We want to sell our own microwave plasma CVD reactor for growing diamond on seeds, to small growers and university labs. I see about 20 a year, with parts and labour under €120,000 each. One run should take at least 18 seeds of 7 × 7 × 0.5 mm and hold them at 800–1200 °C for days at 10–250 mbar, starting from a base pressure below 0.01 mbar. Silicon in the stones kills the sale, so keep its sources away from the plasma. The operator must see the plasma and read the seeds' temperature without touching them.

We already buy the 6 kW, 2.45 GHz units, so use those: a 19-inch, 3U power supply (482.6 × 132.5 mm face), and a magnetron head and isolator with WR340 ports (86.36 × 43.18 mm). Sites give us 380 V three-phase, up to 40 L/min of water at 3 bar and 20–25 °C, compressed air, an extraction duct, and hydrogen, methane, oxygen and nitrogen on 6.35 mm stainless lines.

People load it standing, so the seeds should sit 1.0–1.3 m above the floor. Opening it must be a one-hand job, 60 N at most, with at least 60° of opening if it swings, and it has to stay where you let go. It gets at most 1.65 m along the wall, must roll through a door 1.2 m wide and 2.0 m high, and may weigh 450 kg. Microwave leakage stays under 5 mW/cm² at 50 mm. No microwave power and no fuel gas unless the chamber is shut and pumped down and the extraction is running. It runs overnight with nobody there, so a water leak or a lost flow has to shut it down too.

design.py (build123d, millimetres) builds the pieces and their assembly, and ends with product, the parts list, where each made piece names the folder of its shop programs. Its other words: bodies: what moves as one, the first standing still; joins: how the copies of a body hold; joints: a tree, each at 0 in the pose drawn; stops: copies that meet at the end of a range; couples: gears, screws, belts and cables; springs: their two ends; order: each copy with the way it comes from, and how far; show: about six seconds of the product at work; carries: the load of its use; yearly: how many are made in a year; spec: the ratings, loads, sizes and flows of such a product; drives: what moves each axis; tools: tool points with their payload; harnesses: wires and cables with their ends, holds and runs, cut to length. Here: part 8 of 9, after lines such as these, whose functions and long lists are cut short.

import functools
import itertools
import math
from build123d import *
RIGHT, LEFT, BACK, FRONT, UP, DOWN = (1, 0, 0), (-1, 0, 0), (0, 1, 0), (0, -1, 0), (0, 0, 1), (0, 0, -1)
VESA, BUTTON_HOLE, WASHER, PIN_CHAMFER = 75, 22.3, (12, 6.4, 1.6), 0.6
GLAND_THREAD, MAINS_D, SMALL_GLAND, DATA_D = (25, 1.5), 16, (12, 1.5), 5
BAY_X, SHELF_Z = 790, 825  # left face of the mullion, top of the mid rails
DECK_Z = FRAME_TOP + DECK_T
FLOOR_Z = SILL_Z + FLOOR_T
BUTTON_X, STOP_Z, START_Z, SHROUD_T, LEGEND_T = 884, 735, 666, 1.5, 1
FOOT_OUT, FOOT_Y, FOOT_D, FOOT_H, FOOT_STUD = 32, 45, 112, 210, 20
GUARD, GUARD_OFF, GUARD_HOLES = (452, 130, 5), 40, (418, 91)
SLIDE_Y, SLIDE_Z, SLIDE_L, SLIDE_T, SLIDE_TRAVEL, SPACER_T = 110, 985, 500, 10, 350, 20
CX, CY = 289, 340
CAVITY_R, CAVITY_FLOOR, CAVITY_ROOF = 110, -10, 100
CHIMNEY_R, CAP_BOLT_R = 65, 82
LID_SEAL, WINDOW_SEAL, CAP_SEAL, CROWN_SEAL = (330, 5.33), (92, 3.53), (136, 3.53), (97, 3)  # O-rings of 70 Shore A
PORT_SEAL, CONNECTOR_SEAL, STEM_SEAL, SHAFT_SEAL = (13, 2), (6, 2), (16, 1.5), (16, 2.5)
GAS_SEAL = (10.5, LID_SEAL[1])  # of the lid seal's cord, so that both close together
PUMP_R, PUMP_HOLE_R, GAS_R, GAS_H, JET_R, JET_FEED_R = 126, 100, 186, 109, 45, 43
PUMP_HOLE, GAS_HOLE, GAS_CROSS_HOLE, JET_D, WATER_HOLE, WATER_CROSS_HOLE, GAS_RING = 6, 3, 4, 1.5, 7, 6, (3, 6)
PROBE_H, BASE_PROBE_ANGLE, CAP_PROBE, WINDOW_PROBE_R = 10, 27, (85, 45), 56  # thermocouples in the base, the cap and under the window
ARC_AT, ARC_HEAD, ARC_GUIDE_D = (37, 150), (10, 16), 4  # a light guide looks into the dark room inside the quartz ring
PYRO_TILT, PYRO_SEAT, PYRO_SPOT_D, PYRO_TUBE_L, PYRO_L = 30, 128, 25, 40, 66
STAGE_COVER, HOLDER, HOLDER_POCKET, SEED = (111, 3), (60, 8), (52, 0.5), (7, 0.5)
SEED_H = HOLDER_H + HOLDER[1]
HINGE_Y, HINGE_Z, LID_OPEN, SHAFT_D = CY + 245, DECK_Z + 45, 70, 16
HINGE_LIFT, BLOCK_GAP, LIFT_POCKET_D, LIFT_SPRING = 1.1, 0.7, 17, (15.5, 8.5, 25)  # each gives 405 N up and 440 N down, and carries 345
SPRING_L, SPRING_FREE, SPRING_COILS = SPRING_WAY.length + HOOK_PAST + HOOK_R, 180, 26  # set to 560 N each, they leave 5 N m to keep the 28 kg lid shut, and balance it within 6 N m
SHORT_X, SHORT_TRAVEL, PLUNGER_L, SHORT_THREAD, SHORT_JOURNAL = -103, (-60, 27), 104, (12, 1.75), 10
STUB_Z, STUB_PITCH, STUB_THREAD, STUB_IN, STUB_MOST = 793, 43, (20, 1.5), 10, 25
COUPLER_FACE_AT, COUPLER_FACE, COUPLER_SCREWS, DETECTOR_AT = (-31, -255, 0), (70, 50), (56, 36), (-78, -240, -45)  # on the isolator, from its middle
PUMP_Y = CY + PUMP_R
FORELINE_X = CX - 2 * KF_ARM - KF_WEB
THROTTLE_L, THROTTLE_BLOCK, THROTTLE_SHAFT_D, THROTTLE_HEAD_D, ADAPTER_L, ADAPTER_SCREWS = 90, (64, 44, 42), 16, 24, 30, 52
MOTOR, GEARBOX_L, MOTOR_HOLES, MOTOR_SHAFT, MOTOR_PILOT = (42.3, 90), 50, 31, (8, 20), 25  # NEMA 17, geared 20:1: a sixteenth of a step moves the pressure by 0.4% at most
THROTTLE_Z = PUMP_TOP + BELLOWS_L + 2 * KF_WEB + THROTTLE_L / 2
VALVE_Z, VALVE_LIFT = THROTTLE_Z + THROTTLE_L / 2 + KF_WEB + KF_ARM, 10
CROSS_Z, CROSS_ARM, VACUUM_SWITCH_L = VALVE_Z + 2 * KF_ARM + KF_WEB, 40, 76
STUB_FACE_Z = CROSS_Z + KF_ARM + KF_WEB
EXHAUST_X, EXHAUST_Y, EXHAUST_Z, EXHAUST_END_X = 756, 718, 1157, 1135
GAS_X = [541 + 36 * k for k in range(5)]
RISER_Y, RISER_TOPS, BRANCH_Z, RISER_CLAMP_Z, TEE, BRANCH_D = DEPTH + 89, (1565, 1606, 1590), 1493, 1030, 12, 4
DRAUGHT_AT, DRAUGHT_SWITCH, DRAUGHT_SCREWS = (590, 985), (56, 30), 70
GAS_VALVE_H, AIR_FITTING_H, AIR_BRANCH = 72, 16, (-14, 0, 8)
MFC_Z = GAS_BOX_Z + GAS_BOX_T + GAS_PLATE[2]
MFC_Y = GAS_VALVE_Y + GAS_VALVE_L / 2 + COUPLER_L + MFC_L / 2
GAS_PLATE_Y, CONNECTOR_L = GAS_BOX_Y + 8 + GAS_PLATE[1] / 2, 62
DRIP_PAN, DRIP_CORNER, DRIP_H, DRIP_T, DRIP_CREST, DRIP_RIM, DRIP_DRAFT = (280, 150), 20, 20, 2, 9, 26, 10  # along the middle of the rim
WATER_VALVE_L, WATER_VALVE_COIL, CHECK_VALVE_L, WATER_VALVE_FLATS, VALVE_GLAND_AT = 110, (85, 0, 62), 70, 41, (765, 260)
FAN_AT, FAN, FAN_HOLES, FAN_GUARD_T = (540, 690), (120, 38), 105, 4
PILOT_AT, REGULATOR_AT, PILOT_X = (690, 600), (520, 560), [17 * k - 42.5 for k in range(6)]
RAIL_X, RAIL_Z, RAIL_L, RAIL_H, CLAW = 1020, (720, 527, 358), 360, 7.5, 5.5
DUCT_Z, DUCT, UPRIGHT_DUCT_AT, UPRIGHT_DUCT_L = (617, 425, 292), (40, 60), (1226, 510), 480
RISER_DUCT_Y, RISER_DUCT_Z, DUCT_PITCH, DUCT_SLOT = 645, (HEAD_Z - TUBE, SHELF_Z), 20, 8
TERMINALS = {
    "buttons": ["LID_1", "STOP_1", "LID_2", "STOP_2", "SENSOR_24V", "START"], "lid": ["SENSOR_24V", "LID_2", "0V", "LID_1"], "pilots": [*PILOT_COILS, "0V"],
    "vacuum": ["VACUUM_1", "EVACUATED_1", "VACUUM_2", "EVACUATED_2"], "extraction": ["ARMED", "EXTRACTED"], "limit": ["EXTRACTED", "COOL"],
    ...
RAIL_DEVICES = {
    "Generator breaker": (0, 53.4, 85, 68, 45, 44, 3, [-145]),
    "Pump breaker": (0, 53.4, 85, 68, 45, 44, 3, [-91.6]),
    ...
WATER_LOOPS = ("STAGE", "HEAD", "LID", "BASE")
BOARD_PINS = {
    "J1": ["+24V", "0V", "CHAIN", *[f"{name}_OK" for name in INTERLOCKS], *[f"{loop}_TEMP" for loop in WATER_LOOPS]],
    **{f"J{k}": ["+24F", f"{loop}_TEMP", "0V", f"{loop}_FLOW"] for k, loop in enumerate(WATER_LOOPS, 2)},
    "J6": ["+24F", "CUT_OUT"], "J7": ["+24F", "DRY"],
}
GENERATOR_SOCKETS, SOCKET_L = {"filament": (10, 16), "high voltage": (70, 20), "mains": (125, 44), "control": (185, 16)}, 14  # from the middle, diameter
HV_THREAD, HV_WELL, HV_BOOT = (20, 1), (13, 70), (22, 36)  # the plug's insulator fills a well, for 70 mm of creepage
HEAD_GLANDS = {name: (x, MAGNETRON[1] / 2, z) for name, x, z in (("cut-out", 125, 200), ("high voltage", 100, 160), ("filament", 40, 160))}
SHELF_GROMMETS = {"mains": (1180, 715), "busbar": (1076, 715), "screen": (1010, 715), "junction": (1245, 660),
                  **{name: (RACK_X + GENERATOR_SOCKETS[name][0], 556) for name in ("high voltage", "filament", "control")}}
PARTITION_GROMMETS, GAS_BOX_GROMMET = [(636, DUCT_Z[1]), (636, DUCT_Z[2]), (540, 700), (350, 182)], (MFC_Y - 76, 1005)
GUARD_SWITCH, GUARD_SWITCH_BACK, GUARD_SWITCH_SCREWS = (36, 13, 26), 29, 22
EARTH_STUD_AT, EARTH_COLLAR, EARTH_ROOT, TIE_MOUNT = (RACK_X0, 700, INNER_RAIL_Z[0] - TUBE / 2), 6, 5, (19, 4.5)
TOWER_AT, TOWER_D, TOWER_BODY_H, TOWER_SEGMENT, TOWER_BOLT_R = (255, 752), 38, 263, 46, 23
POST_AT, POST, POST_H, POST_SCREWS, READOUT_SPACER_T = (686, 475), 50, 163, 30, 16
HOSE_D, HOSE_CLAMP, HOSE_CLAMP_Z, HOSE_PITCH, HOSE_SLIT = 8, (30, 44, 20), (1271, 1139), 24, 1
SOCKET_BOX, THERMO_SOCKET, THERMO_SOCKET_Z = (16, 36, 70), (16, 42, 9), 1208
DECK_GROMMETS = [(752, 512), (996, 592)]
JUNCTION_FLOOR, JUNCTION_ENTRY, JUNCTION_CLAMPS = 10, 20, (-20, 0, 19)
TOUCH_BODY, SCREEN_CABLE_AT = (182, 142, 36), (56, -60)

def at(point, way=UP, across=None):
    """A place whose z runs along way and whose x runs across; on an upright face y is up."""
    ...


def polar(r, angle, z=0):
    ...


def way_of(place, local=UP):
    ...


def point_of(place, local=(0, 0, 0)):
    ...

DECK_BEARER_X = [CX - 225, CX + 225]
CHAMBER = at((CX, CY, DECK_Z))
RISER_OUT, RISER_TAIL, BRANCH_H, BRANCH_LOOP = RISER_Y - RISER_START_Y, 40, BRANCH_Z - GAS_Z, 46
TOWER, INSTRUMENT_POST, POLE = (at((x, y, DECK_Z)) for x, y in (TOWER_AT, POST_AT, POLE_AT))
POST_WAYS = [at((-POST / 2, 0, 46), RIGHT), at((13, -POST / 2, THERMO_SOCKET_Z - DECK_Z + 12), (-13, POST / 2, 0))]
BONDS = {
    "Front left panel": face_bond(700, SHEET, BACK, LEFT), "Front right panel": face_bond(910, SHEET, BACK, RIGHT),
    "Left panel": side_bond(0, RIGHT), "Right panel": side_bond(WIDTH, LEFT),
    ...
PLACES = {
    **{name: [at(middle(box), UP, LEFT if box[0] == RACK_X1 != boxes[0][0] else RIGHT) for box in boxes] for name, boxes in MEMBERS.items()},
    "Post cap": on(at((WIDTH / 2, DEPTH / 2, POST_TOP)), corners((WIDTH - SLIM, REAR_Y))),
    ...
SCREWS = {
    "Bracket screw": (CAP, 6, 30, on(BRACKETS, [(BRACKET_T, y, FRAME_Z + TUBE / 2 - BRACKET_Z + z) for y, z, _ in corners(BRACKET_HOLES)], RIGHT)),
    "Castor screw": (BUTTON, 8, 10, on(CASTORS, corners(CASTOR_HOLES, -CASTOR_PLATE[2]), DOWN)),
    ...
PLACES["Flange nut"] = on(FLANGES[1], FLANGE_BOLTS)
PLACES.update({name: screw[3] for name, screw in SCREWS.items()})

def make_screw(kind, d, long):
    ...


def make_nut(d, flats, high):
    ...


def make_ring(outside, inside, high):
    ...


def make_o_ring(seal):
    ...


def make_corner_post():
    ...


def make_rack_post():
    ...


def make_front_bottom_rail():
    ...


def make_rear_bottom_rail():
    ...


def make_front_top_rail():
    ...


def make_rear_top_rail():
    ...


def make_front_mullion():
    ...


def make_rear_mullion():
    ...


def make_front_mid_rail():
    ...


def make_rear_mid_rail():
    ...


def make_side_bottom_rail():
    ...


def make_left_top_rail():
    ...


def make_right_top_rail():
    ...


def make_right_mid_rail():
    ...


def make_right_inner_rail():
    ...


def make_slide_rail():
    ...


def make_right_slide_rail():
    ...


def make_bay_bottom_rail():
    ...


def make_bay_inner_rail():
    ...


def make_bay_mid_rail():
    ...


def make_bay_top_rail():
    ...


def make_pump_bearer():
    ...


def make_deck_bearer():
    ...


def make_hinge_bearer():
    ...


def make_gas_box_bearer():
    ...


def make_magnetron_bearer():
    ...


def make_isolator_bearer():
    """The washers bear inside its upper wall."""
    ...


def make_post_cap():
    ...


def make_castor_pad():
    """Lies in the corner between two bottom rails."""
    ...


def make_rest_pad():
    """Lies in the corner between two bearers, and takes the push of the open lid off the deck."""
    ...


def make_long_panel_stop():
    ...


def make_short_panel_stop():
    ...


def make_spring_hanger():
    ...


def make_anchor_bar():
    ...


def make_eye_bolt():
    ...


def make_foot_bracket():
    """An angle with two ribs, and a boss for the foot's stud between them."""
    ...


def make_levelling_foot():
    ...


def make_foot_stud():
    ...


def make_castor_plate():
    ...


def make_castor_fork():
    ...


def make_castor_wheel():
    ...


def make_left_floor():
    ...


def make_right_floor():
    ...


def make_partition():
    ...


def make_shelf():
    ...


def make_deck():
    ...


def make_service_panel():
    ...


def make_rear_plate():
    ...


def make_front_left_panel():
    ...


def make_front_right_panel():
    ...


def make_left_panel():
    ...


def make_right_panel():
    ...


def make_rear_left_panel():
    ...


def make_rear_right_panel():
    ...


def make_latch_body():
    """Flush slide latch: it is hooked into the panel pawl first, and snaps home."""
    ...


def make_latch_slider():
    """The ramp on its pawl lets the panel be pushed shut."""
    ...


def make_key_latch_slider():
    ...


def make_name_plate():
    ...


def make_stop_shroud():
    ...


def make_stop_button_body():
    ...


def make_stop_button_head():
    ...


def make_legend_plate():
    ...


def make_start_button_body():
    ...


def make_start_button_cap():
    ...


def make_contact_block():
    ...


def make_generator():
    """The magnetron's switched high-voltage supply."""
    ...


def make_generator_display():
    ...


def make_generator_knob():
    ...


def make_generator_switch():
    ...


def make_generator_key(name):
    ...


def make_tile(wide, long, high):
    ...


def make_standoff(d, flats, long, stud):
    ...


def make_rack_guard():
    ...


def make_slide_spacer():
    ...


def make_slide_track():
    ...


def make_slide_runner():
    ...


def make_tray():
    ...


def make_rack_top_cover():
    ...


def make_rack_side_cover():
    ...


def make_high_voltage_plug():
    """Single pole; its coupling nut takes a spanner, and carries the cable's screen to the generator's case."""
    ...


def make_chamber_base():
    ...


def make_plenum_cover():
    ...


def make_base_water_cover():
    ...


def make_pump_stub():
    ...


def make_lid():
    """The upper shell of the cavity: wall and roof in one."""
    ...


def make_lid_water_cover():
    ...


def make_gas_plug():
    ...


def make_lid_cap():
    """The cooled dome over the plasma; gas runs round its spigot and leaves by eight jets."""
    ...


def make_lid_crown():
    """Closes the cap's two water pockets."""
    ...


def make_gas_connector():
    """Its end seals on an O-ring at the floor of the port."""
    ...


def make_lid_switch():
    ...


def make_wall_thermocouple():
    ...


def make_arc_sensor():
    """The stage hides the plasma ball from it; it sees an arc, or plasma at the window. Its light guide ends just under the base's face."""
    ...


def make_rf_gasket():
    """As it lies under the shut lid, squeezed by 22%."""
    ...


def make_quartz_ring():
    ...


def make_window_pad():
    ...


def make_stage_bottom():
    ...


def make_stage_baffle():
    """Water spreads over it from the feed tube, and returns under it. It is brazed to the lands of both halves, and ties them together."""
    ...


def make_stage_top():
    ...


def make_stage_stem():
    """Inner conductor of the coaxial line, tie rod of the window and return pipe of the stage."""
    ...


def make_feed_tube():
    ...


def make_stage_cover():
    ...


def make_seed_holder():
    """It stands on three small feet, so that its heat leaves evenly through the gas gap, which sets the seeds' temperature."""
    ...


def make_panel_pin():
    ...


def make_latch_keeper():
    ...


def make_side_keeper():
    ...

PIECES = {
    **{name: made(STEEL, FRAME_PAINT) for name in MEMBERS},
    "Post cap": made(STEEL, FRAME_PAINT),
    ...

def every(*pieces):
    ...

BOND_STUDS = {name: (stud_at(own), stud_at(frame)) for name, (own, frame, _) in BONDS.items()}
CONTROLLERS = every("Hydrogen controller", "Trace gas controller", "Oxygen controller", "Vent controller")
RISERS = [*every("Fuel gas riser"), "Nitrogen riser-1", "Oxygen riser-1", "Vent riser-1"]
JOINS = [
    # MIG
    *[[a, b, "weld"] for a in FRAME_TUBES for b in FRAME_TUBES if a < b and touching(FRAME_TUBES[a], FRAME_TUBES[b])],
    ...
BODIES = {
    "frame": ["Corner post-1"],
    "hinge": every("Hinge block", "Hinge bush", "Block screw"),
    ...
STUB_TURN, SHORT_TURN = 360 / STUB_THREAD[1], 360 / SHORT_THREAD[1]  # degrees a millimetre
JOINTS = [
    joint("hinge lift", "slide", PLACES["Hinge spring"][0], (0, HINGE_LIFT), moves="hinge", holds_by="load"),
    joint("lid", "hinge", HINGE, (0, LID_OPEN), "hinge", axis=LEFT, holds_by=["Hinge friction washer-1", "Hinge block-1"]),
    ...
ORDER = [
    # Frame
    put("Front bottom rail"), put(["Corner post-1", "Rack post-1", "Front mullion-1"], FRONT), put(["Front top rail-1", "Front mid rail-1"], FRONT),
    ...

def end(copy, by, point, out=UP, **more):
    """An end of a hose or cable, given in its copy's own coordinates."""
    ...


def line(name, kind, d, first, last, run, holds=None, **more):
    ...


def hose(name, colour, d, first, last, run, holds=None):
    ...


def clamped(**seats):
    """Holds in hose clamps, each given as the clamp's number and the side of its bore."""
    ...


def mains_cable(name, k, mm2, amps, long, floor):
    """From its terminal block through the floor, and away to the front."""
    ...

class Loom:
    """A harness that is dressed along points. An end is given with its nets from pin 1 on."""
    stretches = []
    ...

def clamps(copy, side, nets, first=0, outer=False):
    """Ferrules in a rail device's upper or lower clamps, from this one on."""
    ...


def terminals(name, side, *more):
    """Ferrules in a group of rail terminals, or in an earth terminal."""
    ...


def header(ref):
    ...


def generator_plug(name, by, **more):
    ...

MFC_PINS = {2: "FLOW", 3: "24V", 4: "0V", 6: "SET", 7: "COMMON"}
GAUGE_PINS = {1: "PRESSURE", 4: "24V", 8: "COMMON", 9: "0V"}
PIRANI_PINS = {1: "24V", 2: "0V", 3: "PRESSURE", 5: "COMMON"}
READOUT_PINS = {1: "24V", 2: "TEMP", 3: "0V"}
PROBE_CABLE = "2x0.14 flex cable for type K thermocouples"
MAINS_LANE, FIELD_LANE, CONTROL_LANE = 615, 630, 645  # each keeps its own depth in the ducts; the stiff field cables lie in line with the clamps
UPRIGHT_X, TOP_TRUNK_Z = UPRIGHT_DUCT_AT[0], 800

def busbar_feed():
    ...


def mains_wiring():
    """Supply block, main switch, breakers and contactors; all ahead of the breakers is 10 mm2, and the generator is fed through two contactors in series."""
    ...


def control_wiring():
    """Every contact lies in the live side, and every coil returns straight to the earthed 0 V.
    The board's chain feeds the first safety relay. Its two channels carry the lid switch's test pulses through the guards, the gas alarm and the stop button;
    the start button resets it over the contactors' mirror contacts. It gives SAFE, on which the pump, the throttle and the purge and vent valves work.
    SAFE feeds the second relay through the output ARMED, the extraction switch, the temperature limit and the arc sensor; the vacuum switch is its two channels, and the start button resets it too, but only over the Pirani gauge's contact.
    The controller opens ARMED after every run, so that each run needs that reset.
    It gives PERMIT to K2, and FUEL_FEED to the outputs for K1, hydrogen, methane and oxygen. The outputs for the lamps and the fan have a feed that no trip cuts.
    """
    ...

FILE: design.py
def field_loom():
    """Sensors, valves, lamps and the throttle, through the partition."""
    def sensor(name, pins):
        return [f"{name}_{pins[pin]}" if pin in pins else None for pin in range(1, max(pins) + 1)]

    windings = ["A+", "A-", "B+", "B-"]
    analogue = [
        *[(f"MFC {k}", (end(copy, "D-sub 9", (0, 0, 128), row=RIGHT, exit=FRONT, keyed="sleeves with the gas"), sensor(f"MFC{k}", MFC_PINS))) for k, copy in enumerate(CONTROLLERS, 1)],
        ("gauge", (end("Capacitance gauge-1", "D-sub 9", (0, 0, 115), row=UP), sensor("GAUGE", GAUGE_PINS))),
        ("Pirani", (end("Pirani gauge-1", "RJ45", (0, 0, 85), row=BACK), sensor("PIRANI", PIRANI_PINS))),
        ("readout", (end("Pyrometer readout-1", "spring", (0, 0, 0), DOWN, row=BACK, pitch=2), sensor("READOUT", READOUT_PINS))),
        ("detector", (end("Isolator-1", "SMA", DETECTOR_AT, DOWN), ["REFLECTED", "DETECTOR_0V"])),
    ]
    modules = {"analogue 1": ("MFC 1", "MFC 2"), "analogue 2": ("MFC 3", "MFC 4", "gauge"), "analogue 3": ("MFC 5", "readout", "detector")}
    switched = {
        "lid": end("Lid switch-1", "M12 4", (0, 0, 40), exit=LEFT, keyed="lengths"), "pilots": end("Pilot valve block-1", "M12 8", (0, -38, 10), FRONT),
        "vacuum": end("Vacuum switch-1", "M12 4", (0, 0, VACUUM_SWITCH_L), exit=DOWN, keyed="lengths"),
        "extraction": end("Extraction switch-1", "lead", (0, -DRAUGHT_SWITCH[0] / 2, DRAUGHT_SWITCH[1] - 8), FRONT),
        "tower": end("Tower body-1", "spring", (0, 0, 20), DOWN, row=RIGHT, pitch=2), "fan": end("Fan frame-1", "lead", (40, -FAN[0] / 2, 4), FRONT),
        "arc": end("Arc sensor-1", "lead", (0, -ARC_HEAD[0] / 2, ARC_HEAD[1] - 5), FRONT), "water": end("Water valve-1", "screw", WATER_VALVE_COIL, RIGHT, row=BACK, pitch=2),
    }
    loops = range(1, len(WATER_LOOPS) + 1)
    loom = Loom("Field loom", {
        **dict(analogue), **{name: clamps(f"Analogue module-{k}", -1, [net for unit in units for net in dict(analogue)[unit][1] if net]) for k, (name, units) in enumerate(modules.items(), 1)},
        **{name: (entry, TERMINALS[name]) for name, entry in switched.items()}, **{f"{name} terminals": terminals(name, -1) for name in switched},
        "limit terminals": terminals("limit", -1), "Pirani terminals": terminals("Pirani", -1), **{f"J{k + 1}": header(f"J{k + 1}") for k in loops},
        **{f"flow {k}": (end(f"Flow switch-{k}", "M8 4", (0, 25, 35), BACK, keyed="lengths"), BOARD_PINS[f"J{k + 1}"]) for k in loops},
        "stepper": clamps("Stepper driver-1", -1, windings), "throttle": (end("Throttle motor-1", "JST PH 4", (0, -MOTOR[0] / 2 - 6, 5 - MOTOR[1]), FRONT, row=RIGHT), windings),
    }, "Thermocouple socket-1")
    screened = {"MFC": ("5x0.14 screened cable", 4.7), "detector": ("RG316 coax", 2.6)}
    for module, units in modules.items():
        for unit in units:
            loom.cable(*screened.get(unit.split()[0], ("4x0.14 screened cable", 4.4)), module, unit, 0.2)
    for name in switched:
        kinds = {2: ("2x0.5 cable", DATA_D) if name == "water" else ("2x0.34 cable", 4), 4: ("4x0.34 cable", 4.7), 7: ("7x0.25 cable", 6)}
        loom.cable(*kinds[len(TERMINALS[name])], f"{name} terminals", name, 0.35 if name == "water" else 0.3)
    loom.nets["readout"] += TERMINALS["limit"]
    loom.cable("2x0.25 cable", 3.5, "limit terminals", "readout", 0.3)
    loom.nets["Pirani"] += TERMINALS["Pirani"][4:]  # its contact
    loom.cable("6x0.14 screened cable", 5, "Pirani terminals", "Pirani", 0.2)
    for k in loops:
        loom.cable("4x0.25 cable", 4.5, f"J{k + 1}", f"flow {k}", 0.05)
    loom.cable("4x0.2 screened cable", 5, "stepper", "throttle", 1.5)

    x, y = 748, RISER_DUCT_Y
    upper, lower = loom.fork("grommet 1", (BAY_X, *PARTITION_GROMMETS[0]), LEFT), loom.fork("grommet 2", (BAY_X, y, DUCT_Z[2]), LEFT)
    loom.comb([upper], FIELD_LANE, DUCT_Z[1], RIGHT, ["stepper", *modules], "Middle duct-1", 32)
    loom.comb([lower], FIELD_LANE, DUCT_Z[2], RIGHT, [f"{name} terminals" for name in (*switched, "limit", "Pirani")] + [f"J{k + 1}" for k in loops], "Lower duct-1", 26)
    foot, head = loom.fork("duct foot", (x, PARTITION_GROMMETS[0][0], RISER_DUCT_Z[0] - 20), UP), loom.fork("duct head", (x, y, RISER_DUCT_Z[1] - 10), UP)
    loom.lead(upper, (x, *PARTITION_GROMMETS[0]), foot)
    loom.lead(lower, (x - 6, y, DUCT_Z[2]), (x - 18, y, DUCT_Z[1]), foot)
    loom.lead(foot, head, duct="Riser duct-1")
    loom.lead(upper, (770, *PARTITION_GROMMETS[0]), (775, 595, 470), loom.tie("detector 1"), (782, CY, 470), (765, CY, 499), loom.tie("detector 2"), loom.tie("detector 3"),
              (560, CY, 499), (*loom.place_of("detector")[:2], 499), "detector")
    # Along the service panel
    loom.lead(lower, (760, y, DUCT_Z[2]), (775, 720, 320), (775, 788, 360), loom.tie("services"))
    loom.comb([loom.tie("services"), (775, 788, 445)], 788, 445, LEFT, ["flow 4", "pilots", "flow 3", "fan", "flow 2", "flow 1"], ahead=22)
    loom.holds["gland"] = {"by": "Valve gland-1", "at": point_of(PLACES["Valve gland"][0], (0, 0, 4)), "along": BACK}
    (gland_x, gland_z), (_, coil_y, coil_z) = VALVE_GLAND_AT, loom.place_of("water")
    loom.lead(lower, (gland_x - 5, y, DUCT_Z[2]), (gland_x, 740, gland_z), "gland", (gland_x, coil_y, gland_z), (gland_x - 40, coil_y, coil_z), "water")
    # Into the gas box, and up the post
    loom.comb([head, (x, y, 880), (x + 6, GAS_BOX_GROMMET[0], 960), (x + 6, GAS_BOX_GROMMET[0], 1017)], GAS_BOX_GROMMET[0], 1017, LEFT, [f"MFC {k}" for k in range(1, 6)], ahead=28)
    loom.lead(head, (x, y, 860), (725, 532, 880), loom.tie("readout 1"), (725, 532, 1025), loom.tie("readout 2"), (728, 437, 1025), (765, 330, 1101),
              loom.tie("readout 3"), (675, 330, 1101), (680, 400, 1078), (*POST_AT, 1078), "readout")
    # Under the gas box and the deck
    throttle, tower = loom.fork("to throttle", (455, 600, 849), LEFT), loom.fork("to tower", (330, 710, 1100), LEFT)
    gauge, lid = loom.fork("to gauge", (255, 710, 1100), LEFT), loom.fork("to lid", (110, 560, 1061), FRONT)
    loom.lead(head, (x, y, 849), (725, 600, 849), loom.tie("box 1"), loom.tie("box 2"), throttle, (415, 600, 849), (435, 710, 1000), (435, 710, 1100),
              loom.tie("deck 1"), tower, gauge, loom.tie("deck 2"), (110, 710, 1100), (110, 640, 1061), loom.tie("bearer"), lid)
    loom.lead(throttle, (430, 600, 849), (*loom.place_of("extraction")[:2], 900), "extraction")
    loom.lead(throttle, (430, 600, 849), (430, PUMP_Y, 849), "vacuum")
    loom.lead(throttle, (400, 600, 849), (240, 615, THROTTLE_Z), loom.tie("throttle"), (115, 615, THROTTLE_Z), (115, 603, 655), (FORELINE_X, 603, 655), "throttle")
    loom.lead(tower, (305, 710, 1100), (285, 725, 1060), (*TOWER_AT, 1065), "tower")
    loom.lead(gauge, (215, 710, 1100), *[(loom.place_of("gauge")[0], 725, z) for z in (1040, CROSS_Z)], "gauge")
    loom.lead(lid, (110, 525, 1061), (DECK_BEARER_X[0], 450, 1063), loom.tie("lid 1"), loom.tie("lid 2"), (DECK_BEARER_X[0], loom.place_of("lid")[1], 1063), "lid")
    loom.lead(lid, (110, 530, 1061), (16, PUMP_Y, 1020), (16, PUMP_Y, CROSS_Z), "Pirani")
    loom.lead(lid, (110, 500, 1061), point_of(PLACES["Arc sensor"][0], (0, -168, ARC_HEAD[1] - 5)), "arc")
    return loom.harness()


def rack_loom():
    """Buttons, guards, the magnetron's cut-out and the generator's set point. Both safety channels pass the guards, the junction box, where the building's gas alarm joins them, and the stop button."""
    control, start = ["SET_POWER", "FORWARD", "GENERATOR_0V"], TERMINALS["buttons"][4:]
    links = ("LID", "REAR", "SIDE", "FRONT", "ALARM", "STOP")
    *guards, alarm, stop = ([f"{link}_{channel}" for channel in (1, 2) for link in contact] for contact in zip(links, links[1:]))
    loom = Loom("Rack loom", {
        "buttons": terminals("buttons", -1), "J6": header("J6"), "analogue 3": clamps("Analogue module-3", 1, control, 10),
        **{name: (end(f"Contact block-{k}", "ferrule", (0, 0, -47), DOWN, row=RIGHT, pitch=5), nets) for k, name, nets in ((1, "stop", stop), (2, "start", start))},
        **{f"guard {k}": (end(f"Guard switch-{k}", "lead", (0, -GUARD_SWITCH[1] / 2, GUARD_SWITCH[2] / 2), FRONT), guards[k - 1]) for k in (1, 2, 3)},
        "junction": (end("Junction box-1", "ferrule", JUNCTION_CLAMPS, RIGHT, row=BACK, pitch=5), alarm),
        "cut-out": (head_gland("cut-out"), BOARD_PINS["J6"]),
        "generator": (generator_plug("control", "M12 4", exit=DOWN), control),
    })
    loom.join(stop[1::2] + start, ["0.5 mm2 flex blue"], 0.05)
    loom.join([f"{link}_{channel}" for link in links[:-1] for channel in (1, 2)], ["0.34 mm2 flex orange", "0.34 mm2 flex violet"], 0.05)
    loom.cable("2x0.34 cable", 4, "J6", "cut-out", 0.03)
    loom.cable("4x0.14 screened cable", 4.4, "analogue 3", "generator", 0.02)

    x, y = UPRIGHT_X + 10, FIELD_LANE
    low, middle_fork, top = loom.fork("to duct 3", (x, y, DUCT_Z[2] + 30), DOWN), loom.fork("to duct 1", (x, y, DUCT_Z[0] + 35), DOWN), loom.fork("top", (x, y, 745), UP)
    loom.lead(low, middle_fork, top, duct="Upright duct-1")
    loom.comb([low, (x, y, DUCT_Z[2])], y, DUCT_Z[2], LEFT, ["buttons"])
    loom.comb([middle_fork, (x, y, DUCT_Z[0])], y, DUCT_Z[0], LEFT, ["analogue 3"])
    loom.lead(low, (x, y, DUCT_Z[2] + 15), (loom.place_of("J6")[0], 618, 262), "J6")
    loom.lead(top, (x, y, 766), (1225, 730, 766), "guard 1")
    loom.lead(top, *[(*SHELF_GROMMETS["junction"], z) for z in (800, 880)], (1263, 660, 965), loom.tie("junction 4"), (1273, 660, 1030), (1255, 650, 1103), loom.tie("junction 2"),
              (1125, 650, 1103), loom.tie("junction 3"), (900, 425, 1103), loom.tie("junction 1"), (900, 300, 1103),
              *[point_of(PLACES["Junction box"][0], (JUNCTION_ENTRY, 0, z)) for z in (-30, JUNCTION_CLAMPS[2])], "junction", cover="sleeve")
    front, side = loom.fork("over the plate", (x, 600, 790), FRONT), loom.fork("to guard 2", (x, 450, 816), FRONT)
    corner = loom.fork("to guard 3", (x, 145, 817), FRONT)
    loom.lead(top, (x, y, 790), front, (x, 520, 790), (x, 500, 816), loom.tie("shelf 1"), side, loom.tie("shelf 2"), corner, (x, 120, 817), loom.tie("shelf 3"))
    loom.lead(front, (*SHELF_GROMMETS["control"], 790), "generator")
    loom.lead(front, (x, 570, 790), (1150, 510, 745), "cut-out")
    loom.lead(side, (x, 430, 816), (1274, 390, 805), loom.tie("guard 1"), (1274, 335, 805), (1254, 335, 560), (1254, 335, 525), loom.tie("guard 2"),
              (1254, 385, 525), (x, 400, 515), (x, 400, 486), "guard 2")
    loom.lead(corner, (x, 110, 817), (1225, 70, 766), "guard 3")
    loom.hang(loom.tie("shelf 3"), 460, (990, 120, 790), (1010, 130, 660), (1070, 90, 600), (1070, 20, 660), loom.tie("panel"), cover="spiral")
    for name, z in (("stop", STOP_Z), ("start", START_Z)):
        loom.lead(loom.tie("panel"), (965, 10, 690), (920, 70, z), (BUTTON_X, 70, z), name)
    return loom.harness()


def leak_loom():
    """The floats of the three water trays lie in series. The board's relay that they hold closes the chain, and feeds the water valve."""
    loop = ["+24F", "DRY_1", "DRY_2", "DRY"]
    loom = Loom("Leak loom", {"J7": header("J7"), **{f"leak {k}": (end(f"Leak switch-{k}", "lead", (-8, 0, DRIP_H + 6), RIGHT), loop[k - 1:k + 1]) for k in (1, 2, 3)}})
    loom.join(loop, ["0.34 mm2 orange"], 0.03)
    x, z, (y, through) = UPRIGHT_X + 10, FLOOR_Z + 6, PARTITION_GROMMETS[3]
    right, left = loom.fork("to leak 1", (x, 510, z), FRONT), loom.fork("to leak 2", (700, y, z), LEFT)
    loom.lead("J7", (loom.place_of("J7")[0], 618, 262), (x, 660, 262), (x, 660, z), loom.tie("leak 1"), right, cover="sleeve")
    loom.lead(right, (x, y, z), loom.tie("leak 2"), loom.tie("leak 3"), (860, y, z), (820, y, through), (775, y, through), (752, y, z), loom.tie("leak 4"), left, cover="sleeve")
    loom.lead(right, (x, *loom.place_of("leak 1")[1:]), "leak 1")
    loom.lead(left, (670, y, z), loom.tie("leak 5"), (670, 535, z), (670, 560, loom.place_of("leak 2")[2]), "leak 2")
    loom.lead(left, (670, y, z), (620, *loom.place_of("leak 3")[1:]), "leak 3")
    return loom.harness()


def pump_cable():
    nets = [*TERMINALS["pump"], "PE"]
    loom = Loom("Pump cable", {"terminals": terminals("pump", -1, "PE"), "pump": (end("Vacuum pump-1", "lead", (165, 0, 193), RIGHT), nets)})
    cores = [[net, str(n), str(n), colour, 1.4 * (net != "PE")] for n, (net, colour) in enumerate(zip(nets, ("brown", "black", "grey", "green-yellow")), 1)]
    loom.cables.append({"kind": "4x1.5 cable 600 V", "d": 8, "from": "terminals", "to": "pump", "cores": cores})
    y, z = PARTITION_GROMMETS[1][0], DUCT_Z[2] - 10
    loom.hang("pump", 415, (670, PUMP_Y, 345), (715, 440, 220), (720, 470, 155), loom.tie("pump 1"), 102, loom.tie("pump 2"), 120, loom.tie("pump 3"))
    loom.lead(loom.tie("pump 3"), (780, y, z), (*loom.place_of("terminals")[:2], z), "terminals", duct="Lower duct-1")
    return loom.harness()


def head_gland(name):
    return end("Magnetron head-1", "lead", point_of(at(HEAD_GLANDS[name], BACK), (0, 0, SOCKET_L)), BACK)


def magnetron_cables():
    """The cathode's 7.2 kV has a cable of its own, whose earthed screen is the anode's return; the other feeds the filament transformer."""
    for name, title, plug, nets, kind, d, amps, long in (
            ("high voltage", "High-voltage cable", end("High-voltage plug-1", "mould", (0, -HV_BOOT[1], HV_BOOT[0]), FRONT), ["CATHODE", "ANODE"], "red silicone coax for 20 kV", 8, 1.15, 215),
            ("filament", "Filament cable", generator_plug("filament", "M12 power 4", exit=DOWN), ["FILAMENT_L", "FILAMENT_N"], "2x0.75 cable 600 V", 6.5, 0.5, 240)):
        loom = Loom(title, {"generator": (plug, nets), "head": (head_gland(name), nets)})
        loom.cable(kind, d, "generator", "head", amps)
        loom.hang("generator", long, (*SHELF_GROMMETS[name], 800), (SHELF_GROMMETS[name][0], 535, 730), "head")
        yield loom.harness()

def post_leads():
    """From the two sockets up the post's bore, with the slack to lift the readout."""
    for socket, way, nets, size, x, long in (("Sensor socket", POST_WAYS[0], ["HEAD_SUPPLY", "HEAD_SIGNAL", "HEAD_0V", "HEAD_CASE"], "AWG28 grey", -4, 180),
                                       ("Thermocouple socket", POST_WAYS[1], ["PROBE+", "PROBE-"], "AWG28 PTFE green", 4, 122)):
        mouth = INSTRUMENT_POST * way
        loom = Loom(f"{socket} lead", {"socket": ({"on": f"{socket}-1", "by": "lead", "at": point_of(mouth), "out": way_of(mouth)}, nets),
                                       "readout": (end("Pyrometer readout-1", "spring", (x, 0, 0), DOWN, row=BACK, pitch=1), nets)}, "Thermocouple socket-1")
        loom.join(nets, [size], 0.01)
        low, turns = way.position.Z + 6, long // 40
        loom.hang("socket", long, *[point_of(INSTRUMENT_POST, polar(5, 90 * k, low + k * (POST_H - low) / (4 * turns))) for k in range(4 * turns)], "readout")
        yield loom.harness()


def window_probe_lead():
    """From under the window's seat, along the deck and up through the hoses' grommet to its plug on the post."""
    nets, (x, y) = ["PROBE+", "PROBE-"], DECK_GROMMETS[0]
    loom = Loom("Window thermocouple lead", {"probe": (end("Wall thermocouple-3", "lead", (0, 0, PROBE_H)), nets),
                                             "plug": (end("Thermocouple socket-1", "lead", (0, -THERMO_SOCKET[1] / 2, THERMO_SOCKET[2] / 2), FRONT), nets)})
    loom.cable(f"white {PROBE_CABLE}", 2.5, "probe", "plug", 0.001)
    loom.hang("probe", 124, (368, CY, 1048), loom.tie("probe 1"), 75, loom.tie("probe 2"), 138, (580, 355, 1085), loom.tie("probe 3"), 118, loom.tie("probe 4"),
              190, (x - 8, y - 28, 1092), (x, y - 18, DECK_Z), (x - 15, y - 45, 1145), (720, 440, 1152), (703, 441, 1163), "plug")
    return loom.harness()


def earth_bonds():
    """Each has a stud of its own at both ends; those of the panels have the slack to stand them aside."""
    for name, (own, frame, long) in BONDS.items():
        rings = [(end(stud, "ring M6", (0, 0, EARTH_COLLAR), RIGHT, row=way_of(place)), ["PE"]) for stud, place in zip(BOND_STUDS[name], (own, frame))]
        loom = Loom(f"{name} bond", dict(zip(("piece", "frame"), rings)))
        loom.join(["PE"], ["6 mm2 flex green-yellow"], 0)
        loom.hang("piece", long, point_of(own, (0.4 * long, 0, EARTH_COLLAR + 15)), point_of(frame, (0.4 * long, 0, EARTH_COLLAR)), "frame")
        yield loom.harness()


def air_hoses():
    """The regulator feeds the pilot valves; the first works the isolation valve, and each of the others both valves of a gas line."""
    def port(copy, point, out=UP):
        return end(copy, "fitting", point, out), []

    def hoses(name, ends, size):
        loom, names = Loom(name, ends), list(ends)
        loom.cables += [{"kind": f"black PU hose {size[0]}x{size[1]}", "d": size[0], "from": a, "to": b} for a, b in zip(names, names[len(names) // 2:])]
        return loom

    pilots = [port("Pilot valve block-1", (x, 38, 10), BACK) for x in PILOT_X]
    feed = hoses("Pilot air", {"regulator": port("Air regulator-1", (33, 0, 22), RIGHT), "pilots": port("Pilot valve block-1", (-68, 0, 10), LEFT)}, (6, 4))
    feed.hang("regulator", 86, "pilots")
    vacuum = hoses("Isolation valve air", {"pilot": pilots[0], "valve": port("Isolation valve-1", (0, 0, 167))}, (4, 2.5))
    vacuum.hang("pilot", 340, (645, 780, 760), (590, 700, 845), vacuum.tie("valve air"), 455, (450, 680, 845), (350, 520, 700), (300, 475, 680), "valve")
    gas = hoses("Gas valve air", {**{f"pilot {k}": pilots[k] for k in range(1, 6)}, **{f"valve {k}": port(f"Air tee-{k}", (0, 0, AIR_FITTING_H)) for k in range(1, 6)}}, (4, 2.5))
    gas.hang(gas.tie("air 1"), 139, gas.tie("air 2"), 142, (730, 775, 960), gas.tie("box air"), 175, (728, 597, 990), (720, 569, 992), gas.fork("in the box", (700, 562, 992), LEFT), cover="ties")
    for k, (below, above) in enumerate(zip((134, 126, 121, 120, 122), (184, 144, 105, 70, 46)), 1):
        gas.hang(f"pilot {k}", below, gas.tie("air 1"))
        gas.hang("in the box", above, f"valve {k}")
    links = [hoses(f"Inlet valve air {k}", {"tee": port(f"Air tee-{k}", AIR_BRANCH, LEFT), "elbow": port(f"Air elbow-{k}", AIR_BRANCH, LEFT)}, (4, 2.5)) for k in range(1, 6)]
    for link in links:
        x, _, z = link.place_of("tee")
        link.hang("tee", 199, *[(x - (GAS_X[1] - GAS_X[0]) / 2, MFC_Y + y, z) for y in (-45, 45)], "elbow")
    return [loom.harness() for loom in (feed, vacuum, gas, *links)]


# Supplies
#   380 V three-phase, 25 A: the building's 32 A fuses -> Mains cable -> Supply block-1 -> main switch -> Busbar feed -> busbar -> breakers
#   380 V, 8 A: busbar -> Supply block-2 -> Chiller cable -> the chiller's own breaker; the building's fuses protect 10 mm2 in the cabinet and 6 mm2 in free air
#   380 V, 15 A: generator breaker -> Contactor-1 and -2 in series -> generator
#   7.2 kV, 1.15 A: generator -> high-voltage plug and cable -> magnetron head;  220 V, 0.5 A: generator -> Filament cable -> magnetron head
#   380 V, 1.4 A: pump breaker -> Contactor-3 -> terminals -> Pump cable -> vacuum pump
#   24 V, 6.5 A: control breaker -> power supply -> Control wiring -> controller, analogue modules, interlock board and safety relays -> stepper driver and contactors
#   24 V, 0.5 A each: the limited outputs and sensor feeds of the controller and its modules -> pilot valves, lamps, fan, start button, switches, gauges and flow controllers
#   Earth: Supply block-1 -> earth terminals -> frame, rear plate, generator, pump, 24 V supply and its 0 V; frame -> bonds -> panels, deck and magnetron head
#   Water 3 bar, 34 L/min, with an inhibitor for aluminium and copper: chiller, which has its own bypass -> water valve -> Water manifold-1 -> four loops -> flow switches -> Water manifold-2 -> check valve
#   Air 6 bar: regulator -> pilot valve block -> isolation valve, and the inlet and outlet valve of each gas line
# Drives and inputs
#   Field loom: throttle motor on the stepper driver; pilot valves, lamps and fan on the controller's outputs; water valve on the interlock board's leak relay;
#     flow controllers, gauges, readout and reflected power on the analogue modules; flow switches on the interlock board; lid switch on Safety relay-1;
#     vacuum switch, extraction switch, arc sensor and the readout's limit relay (the window's seat 10 K over the base, cap or base at 70 C) on Safety relay-2 and the controller's inputs; the Pirani gauge's contact in the reset of Safety relay-2
#   Rack loom: guard switches, gas alarm, stop and start buttons on Safety relay-1; the magnetron's cut-out on the interlock board; the generator's set point on Analogue module-3
#   Leak loom: three leak switches on the interlock board
HARNESSES = [
    hose("Lid supply", "blue", HOSE_D, "Lid fitting-1", "Small water fitting-1",
         [492, (326, 352, 1355), (365, 445, 1364), (455, 515, 1360), (556, 525, 1303), "post", 512, (742, 512, 1255), (760, 514, 1190), (762, 518, 1110), (772, 505, 920),
          "wall", 735, (765, 496, 600), (745, 510, 420), (710, 560, 275), (665, 650, 232)], clamped(post=(1, 1), wall=(3, -1))),
    hose("Cap jumper", "blue", HOSE_D, "Lid fitting-2", "Lid fitting-3", [190, (291, 303, 1365), (273, 329, 1394), (255, 355, 1365)]),
    hose("Lid jumper", "blue", HOSE_D, "Lid fitting-4", "Lid fitting-5", [210, (300, 402, 1352), (326, 470, 1325)]),
    hose("Lid return", "red", HOSE_D, "Lid fitting-6", "Small water fitting-3",
         [560, (255, 510, 1300), (315, 550, 1310), (385, 505, 1332), (440, 475, 1357), (555, 495, 1288), "post", 493, (732, 508, 1236), (750, 503, 1190), (760, 503, 1110),
          (772, 482, 920), "wall", 585, (765, 472, 600), (715, 520, 395), (665, 600, 352)], clamped(post=(1, -1), wall=(3, 1))),
    hose("Base supply", "blue", HOSE_D, "Base fitting-2", "Small water fitting-2",
         [215, (570, 430, 1121), (610, 498, 1123), "post", 372, (735, 516, 1120), (744, 518, 1080), (760, 470, 920),
          "wall", 765, (765, 450, 600), (750, 475, 420), (735, 550, 275), (716, 650, 232)], clamped(post=(2, -1), wall=(4, -1))),
    hose("Base return", "red", HOSE_D, "Base fitting-1", "Small water fitting-4",
         [330, (562, 300, 1128), (575, 400, 1146), (610, 495, 1151), "post", 400, (735, 506, 1140), (745, 502, 1090), (760, 445, 920),
          "wall", 605, (768, 428, 600), (740, 500, 395), (716, 600, 352)], clamped(post=(2, 1), wall=(4, 1))),
    hose("Stage supply", "blue", 12, "Large water fitting-1", "Large water fitting-5", [715, (495, 660, 255), (430, 590, 430), (325, 430, 550), (289, 345, 620)]),
    hose("Stage return", "red", 12, "Large water fitting-6", "Large water fitting-3", [755, (190, 340, 700), (215, 370, 610), (320, 500, 560), (440, 545, 460), (500, 590, 362)]),
    hose("Magnetron supply", "blue", 12, "Large water fitting-2", "Head water fitting-1", [870, (570, 660, 242), (612, 590, 340), (660, 540, 600), (720, 532, 695), (790, 532, 705), (885, 530, 702)]),
    hose("Load supply", "blue", 12, "Head water fitting-2", "Large water fitting-8", [625, (930, 545, 696), (790, 548, 692), (700, 600, 670), (660, 700, 630), (610, 720, 610)]),
    hose("Load return", "red", 12, "Large water fitting-7", "Large water fitting-4", [430, (525, 706, 560), (530, 650, 500), (550, 580, 440), (560, 605, 358)]),
    line("Pyrometer cable", "4x0.25 flex cable", 6, end("Pyrometer head-1", "lead", (0, 0, PYRO_L)), end("Sensor socket-1", "M8 4", (SOCKET_BOX[1] / 2, -26, SOCKET_BOX[0] / 2), RIGHT),
         [640, (445, 343, 1388), (516, 370, 1371), (558, 410, 1288), (536, 430, 1210), (505, 400, 1156), (545, 350, 1124), (620, 360, 1120)], amps=0.05),
    line("Base thermocouple lead", PROBE_CABLE, 2.5, end("Wall thermocouple-1", "lead", (0, 0, PROBE_H)), end("Pyrometer readout-1", "lead", (-26, 7, 14), BACK),
         [285, (520, 452, 1145), (590, 470, 1194), (645, 498, 1262), (656, 502, 1300)], amps=0.001),
    line("Cap thermocouple lead", PROBE_CABLE, 2.5, end("Wall thermocouple-2", "lead", (0, 0, PROBE_H)), end("Pyrometer readout-1", "lead", (-26, 7, 24), BACK),
         [405, (365, 415, 1335), (440, 458, 1364), (488, 475, 1362), (557, 495, 1340), (630, 510, 1308)], amps=0.001),
    line("Screen cable", "black Cat6 flex cable", DATA_D, end("Touch panel-1", "RJ45", (*SCREEN_CABLE_AT, -TOUCH_BODY[2]), DOWN, fitted_in_place=True),
         end("Controller-1", "RJ45", (30, 0, CLAW + RAIL_DEVICES["Controller"][3])),
         [31, "gland", 1145, (985, 588, 1285), (972, 566, 1240), (1000, 582, 1190), (996, 592, 1110), (1010, 610, 1040), (1060, 670, 1000), (1110, 715, 900), (1110, 725, 760), (1100, 750, 580)],
         {"gland": {"by": "Screen gland-1", "at": point_of(PLACES["Screen gland"][0], (0, 0, 4)), "along": BACK}}, amps=0.35),
    mains_cable("Mains cable", 1, 6, 25, 1440, [(800, 540), (670, 380), (664, 218), (794, 126), (962, 161), (1055, 130), (1159, 37), (1238, -56), (1331, -130)]),
    mains_cable("Chiller cable", 2, 6, 8, 1385, [(880, 540), (700, 380), (690, 225), (794, 148), (900, 168), (1000, 118), (1077, 58), (1159, 7), (1233, -76), (1278, -126)]),
    mains_wiring(), busbar_feed(), control_wiring(), field_loom(), rack_loom(), leak_loom(), pump_cable(), *magnetron_cables(), *post_leads(), window_probe_lead(), *earth_bonds(), *air_hoses(),
]

# The gas goes from the connector through the base, up the lid's wall and along its roof to the ring of jets, and into the cavity.
GAS_WAY = [(0, GAS_R, 3 - CONNECTOR_L), (0, GAS_R, 15), (0, GAS_R, 60), (0, 120, GAS_H), (CHIMNEY_R - GAS_RING[0] / 2, 0, GAS_H), (0, 0, CAVITY_ROOF)]

product = {
    "name": "Clamshell microwave plasma CVD diamond reactor, 6 kW",
    "yearly": 20,
    "pieces": {name: piece if "bought" in piece else {"folder": name.lower().replace(" ", "_"), **piece} for name, piece in PIECES.items()},
    "bodies": BODIES,
    "joins": JOINS,
    "joints": JOINTS,
    "stops": [{"joint": "lid", "at": 0, "between": ["Lid-1", "Chamber base-1"]}, {"joint": "lid", "at": LID_OPEN, "between": ["Lid-1", "Lid buffer-1"]},
              {"joint": "hinge lift", "at": HINGE_LIFT, "between": ["Block screw-1", "Deck-1"]},
              {"joint": "short", "at": SHORT_TRAVEL[0], "between": ["Short plunger-1", "Short stop screw-1"]},
              *[{"joint": "throttle", "at": angle, "between": ["Throttle stop pin-1", "Throttle adapter-1"]} for angle in (0, 90)],
              *[{"joint": f"stub {k}", "at": -STUB_IN * STUB_TURN, "between": [f"Tuning stub-{k}", "Stub stop-1"]} for k in (1, 2, 3)]],
    "couples": [{"follows": "short", "drive": "short screw", "ratio": 1 / SHORT_TURN, "between": ["Short plunger-1", "Short screw-1"]}],
    "springs": [{"copy": copy, "from": ["frame", point_of(place)], "to": ["lid", point_of(place, (0, 0, SPRING_L))]} for copy, place in zip(every("Lid spring"), PLACES["Lid spring"])]
    + [{"copy": copy, "from": ["frame", point_of(place)], "to": ["hinge", point_of(place, (0, 0, LIFT_SPRING[2]))]} for copy, place in zip(every("Hinge spring"), PLACES["Hinge spring"])],
    "drives": [
        {"joint": "throttle", "by": ["Throttle motor-1", "Throttle motor shaft-1"], "rated": 5, "peak": 7.5, "speed": 90},
        {"joint": "isolation valve", "by": ["Isolation valve-1", "Isolation poppet-1"], "rated": 150, "peak": 300, "speed": 20},
        {"joint": "fan", "by": ["Fan frame-1", "Fan rotor-1"], "rated": 0.015, "peak": 0.03, "speed": 17000},
    ],
    "tools": [{"on": "Seed holder-1", "at": (CX, CY, DECK_Z + SEED_H), "payload_kg": 0.05},
              {"on": "Tray-1", "at": point_of(PLACES["Tray"][0]), "payload_kg": 10}],
    "carries": [{"on": ["Tray-1"], "newtons": 100}],
    "harnesses": HARNESSES,
    "order": ORDER,
    "show": [
        {"move": {"hinge lift": HINGE_LIFT, "lid": LID_OPEN, "tray": SLIDE_TRAVEL, "screen swing": 30, "screen pan": 45, "screen tilt": 10}, "seconds": 1.6},
        {"move": {"lid": 0, "tray": 0}, "seconds": 1.3},
        {"move": {"start button": 4, "isolation valve": VALVE_LIFT, "throttle": 90, "hinge lift": 0, "generator switch": 90}, "seconds": 0.6},
        {"move": {"start button": 0, "power knob": 240, "throttle": 6, "stub 1": 1800, "stub 2": -1440, "stub 3": 3240, "short screw": 1440, "fan": 1440}, "seconds": 1.4},
        {"light": True, "seconds": 1},
    ],
    "spec": {
        "grams": 350000,
        "volts": 380, "watts": 11000, "mbar": 0.007, "bar": 3, "range_c": [800, 1200], "meets": ["H2 plasma", "CH4", "O2", "N2"],
        "vacuum": ["Chamber base-1", "Lid-1", "Lid cap-1", "Quartz ring-1", "Stage top-1", "Stage bottom-1", "Plenum cover-1", "Pump stub-1", "Throttle body-1"],
        "wetted": ["Gas manifold-1", "Gas line-1", "Gas connector-1", *RISERS],
        "loads": [
            {"on": "Lid-1", "newtons": 8900, "way": DOWN},  # the atmosphere, within the lid's seal
            {"on": "Stage top-1", "newtons": 3100, "way": DOWN},  # the die spring
            *[{"in": cooled, "bar": 3} for cooled in ("Stage top-1", "Lid crown-1", "Water union-1")],
        ],
        "flows": [
            *[{"of": "water", "bar": 3, "in": point_of(PLACES[fitting][first - 1], (0, 0, 3)), "out": point_of(PLACES[fitting][first], (0, 0, 3)), "bore": 4}
              for fitting, first in (("Lid fitting", 1), ("Lid fitting", 3), ("Lid fitting", 5), ("Base fitting", 1), ("Large water fitting", 5))],
            *[{"of": "hydrogen", "bar": 0.3, "in": point_of(CHAMBER, start), "out": point_of(CHAMBER, stop), "bore": JET_D} for start, stop in zip(GAS_WAY, GAS_WAY[1:])],
            {"of": "vacuum", "bar": 1, "in": (CX, PUMP_Y, STUB_FACE_Z + 10), "out": (FORELINE_X, PUMP_Y, THROTTLE_Z - THROTTLE_L / 2 + 5), "bore": 8,
             "open": {"isolation valve": VALVE_LIFT, "throttle": 90}, "shut": {"isolation valve": 0}},
        ],
        "mates": [
            ["Pump stub-1", "KF25 flange", (CX, PUMP_Y, STUB_FACE_Z), DOWN],
            *[["Throttle body-1", "KF25 flange", (FORELINE_X, PUMP_Y, THROTTLE_Z + way[2] * THROTTLE_L / 2), way] for way in (UP, DOWN)],
            ["Weld flange-4", "KF25 flange", (EXHAUST_END_X, EXHAUST_Y, EXHAUST_Z), RIGHT],
            ["Gauge cross-1", "KF16 flange", (CX + CROSS_ARM, PUMP_Y, CROSS_Z), RIGHT],
            ["Gas connector-1", "face seal 1/4 male", (CX, CY + GAS_R, DECK_Z - CONNECTOR_L), DOWN],
            ["Fuel gas riser-1", "weld end 6.35", (GAS_X[0], RISER_Y + RISER_TAIL, RISER_TOPS[0]), BACK],
            ["Hydrogen controller-1", "MFC foot", (GAS_X[0], MFC_Y, MFC_Z), DOWN],
        ],
    },
}


# ================================================================ Assembly
def copies(name, piece):
    return [place * piece for place in PLACES[name]]


def screws(name):
    return copies(name, make_screw(*SCREWS[name][:3]))


if __name__ == "__main__":
    assembly = Compound(children=[
        *copies("Corner post", make_corner_post()),  # Corner post
        *copies("Rack post", make_rack_post()),  # Rack post
        *copies("Front bottom rail", make_front_bottom_rail()),  # Front bottom rail
        *copies("Rear bottom rail", make_rear_bottom_rail()),  # Rear bottom rail
        *copies("Front top rail", make_front_top_rail()),  # Front top rail
        *copies("Rear top rail", make_rear_top_rail()),  # Rear top rail
        *copies("Front mullion", make_front_mullion()),  # Front mullion
        *copies("Rear mullion", make_rear_mullion()),  # Rear mullion
        *copies("Front mid rail", make_front_mid_rail()),  # Front mid rail
        *copies("Rear mid rail", make_rear_mid_rail()),  # Rear mid rail
        *copies("Side bottom rail", make_side_bottom_rail()),  # Side bottom rail
        *copies("Left top rail", make_left_top_rail()),  # Left top rail
        *copies("Right top rail", make_right_top_rail()),  # Right top rail
        *copies("Right mid rail", make_right_mid_rail()),  # Right mid rail
        *copies("Right inner rail", make_right_inner_rail()),  # Right inner rail
        *copies("Slide rail", make_slide_rail()),  # Slide rail
        *copies("Right slide rail", make_right_slide_rail()),  # Right slide rail
        *copies("Bay bottom rail", make_bay_bottom_rail()),  # Bay bottom rail
        *copies("Bay inner rail", make_bay_inner_rail()),  # Bay inner rail
        *copies("Bay mid rail", make_bay_mid_rail()),  # Bay mid rail
        *copies("Bay top rail", make_bay_top_rail()),  # Bay top rail
        *copies("Pump bearer", make_pump_bearer()),  # Pump bearer
        *copies("Deck bearer", make_deck_bearer()),  # Deck bearer
        *copies("Hinge bearer", make_hinge_bearer()),  # Hinge bearer
        *copies("Gas box bearer", make_gas_box_bearer()),  # Gas box bearer
        *copies("Magnetron bearer", make_magnetron_bearer()),  # Magnetron bearer
        *copies("Isolator bearer", make_isolator_bearer()),  # Isolator bearer
        *copies("Post cap", make_post_cap()),  # Post cap
        *copies("Castor pad", make_castor_pad()),  # Castor pad
        *copies("Rest pad", make_rest_pad()),  # Rest pad
        *copies("Long panel stop", make_long_panel_stop()),  # Long panel stop
        *copies("Short panel stop", make_short_panel_stop()),  # Short panel stop
        *copies("Spring hanger", make_spring_hanger()),  # Spring hanger
        *copies("Anchor bar", make_anchor_bar()),  # Anchor bar
        *copies("Anchor bolt", make_eye_bolt()),  # Anchor bolt
        *copies("Anchor nut", make_nut(8, 13, 6.8)),  # Anchor nut
        *copies("Foot bracket", make_foot_bracket()),  # Foot bracket
        *copies("Levelling foot", make_levelling_foot()),  # Levelling foot
        *copies("Foot stud", make_foot_stud()),  # Foot stud
        *copies("Foot nut", make_nut(FOOT_STUD, 30, 10)),  # Foot nut
        *copies("Castor plate", make_castor_plate()),  # Castor plate
        *copies("Castor fork", make_castor_fork()),  # Castor fork
        *copies("Castor wheel", make_castor_wheel()),  # Castor wheel
        *copies("Left floor", make_left_floor()),  # Left floor
        *copies("Right floor", make_right_floor()),  # Right floor
        *copies("Partition", make_partition()),  # Partition
        *copies("Shelf", make_shelf()),  # Shelf
        *copies("Deck", make_deck()),  # Deck
        *copies("Service panel", make_service_panel()),  # Service panel
        *copies("Rear plate", make_rear_plate()),  # Rear plate
        *copies("Front left panel", make_front_left_panel()),  # Front left panel
        *copies("Front right panel", make_front_right_panel()),  # Front right panel
        *copies("Left panel", make_left_panel()),  # Left panel
        *copies("Right panel", make_right_panel()),  # Right panel
        *copies("Rear left panel", make_rear_left_panel()),  # Rear left panel
        *copies("Rear right panel", make_rear_right_panel()),  # Rear right panel
        *copies("Panel pin", make_panel_pin()),  # Panel pin
        *copies("Latch body", make_latch_body()),  # Latch body
        *copies("Latch slider", make_latch_slider()),  # Latch slider
        *copies("Key latch body", make_latch_body()),  # Key latch body
        *copies("Key latch slider", make_key_latch_slider()),  # Key latch slider
        *copies("Latch keeper", make_latch_keeper()),  # Latch keeper
        *copies("Side keeper", make_side_keeper()),  # Side keeper
        *copies("Name plate", make_name_plate()),  # Name plate
        *copies("Stop shroud", make_stop_shroud()),  # Stop shroud
        *copies("Stop button body", make_stop_button_body()),  # Stop button body
        *copies("Stop button head", make_stop_button_head()),  # Stop button head
        *copies("Legend plate", make_legend_plate()),  # Legend plate
        *copies("Start button body", make_start_button_body()),  # Start button body
        *copies("Start button cap", make_start_button_cap()),  # Start button cap
        *copies("Button nut", make_ring(29, 22, 6)),  # Button nut
        *copies("Contact block", make_contact_block()),  # Contact block
        *copies("Generator", make_generator()),  # Generator
        *copies("Generator display", make_generator_display()),  # Generator display
        *copies("Generator knob", make_generator_knob()),  # Generator knob
        *copies("Generator switch", make_generator_switch()),  # Generator switch
        *copies("Generator key", make_generator_key("Generator key")),  # Generator key
        *copies("Generator lamp", make_generator_key("Generator lamp")),  # Generator lamp
        *copies("Guard standoff", make_standoff(6, 10, GUARD_OFF, 8)),  # Guard standoff
        *copies("Rack guard", make_rack_guard()),  # Rack guard
        *copies("Guard washer", make_ring(*WASHER)),  # Guard washer
        *copies("Slide spacer", make_slide_spacer()),  # Slide spacer
        *copies("Slide track", make_slide_track()),  # Slide track
        *copies("Slide runner", make_slide_runner()),  # Slide runner
        *copies("Tray", make_tray()),  # Tray
        *copies("Rack top cover", make_rack_top_cover()),  # Rack top cover
        *copies("Rack side cover", make_rack_side_cover()),  # Rack side cover
        *copies("High-voltage plug", make_high_voltage_plug()),  # High-voltage plug
        *copies("Chamber base", make_chamber_base()),  # Chamber base
        *copies("Plenum cover", make_plenum_cover()),  # Plenum cover
        *copies("Base water cover", make_base_water_cover()),  # Base water cover
        *copies("Pump stub", make_pump_stub()),  # Pump stub
        *copies("Lid", make_lid()),  # Lid
        *copies("Lid water cover", make_lid_water_cover()),  # Lid water cover
        *copies("Gas plug", make_gas_plug()),  # Gas plug
        *copies("Lid cap", make_lid_cap()),  # Lid cap
        *copies("Lid crown", make_lid_crown()),  # Lid crown
        *copies("Lid seal", make_o_ring(LID_SEAL)),  # Lid seal
        *copies("RF gasket", make_rf_gasket()),  # RF gasket
        *copies("Gas seal", make_o_ring(GAS_SEAL)),  # Gas seal
        *copies("Connector seal", make_o_ring(CONNECTOR_SEAL)),  # Connector seal
        *copies("Gas connector", make_gas_connector()),  # Gas connector
        *copies("Lid switch", make_lid_switch()),  # Lid switch
        *copies("Wall thermocouple", make_wall_thermocouple()),  # Wall thermocouple
        *copies("Arc sensor", make_arc_sensor()),  # Arc sensor
        *copies("Window seal", make_o_ring(WINDOW_SEAL)),  # Window seal
        *copies("Window pad", make_window_pad()),  # Window pad
        *copies("Quartz ring", make_quartz_ring()),  # Quartz ring
        *copies("Stage bottom", make_stage_bottom()),  # Stage bottom
        *copies("Stage baffle", make_stage_baffle()),  # Stage baffle
        *copies("Stage top", make_stage_top()),  # Stage top
        *copies("Stage stem", make_stage_stem()),  # Stage stem
        *copies("Feed tube", make_feed_tube()),  # Feed tube
        *copies("Stage cover", make_stage_cover()),  # Stage cover
        *copies("Seed holder", make_seed_holder()),  # Seed holder
        *copies("Diamond seed", make_tile(SEED[0], SEED[0], SEED[1])),  # Diamond seed
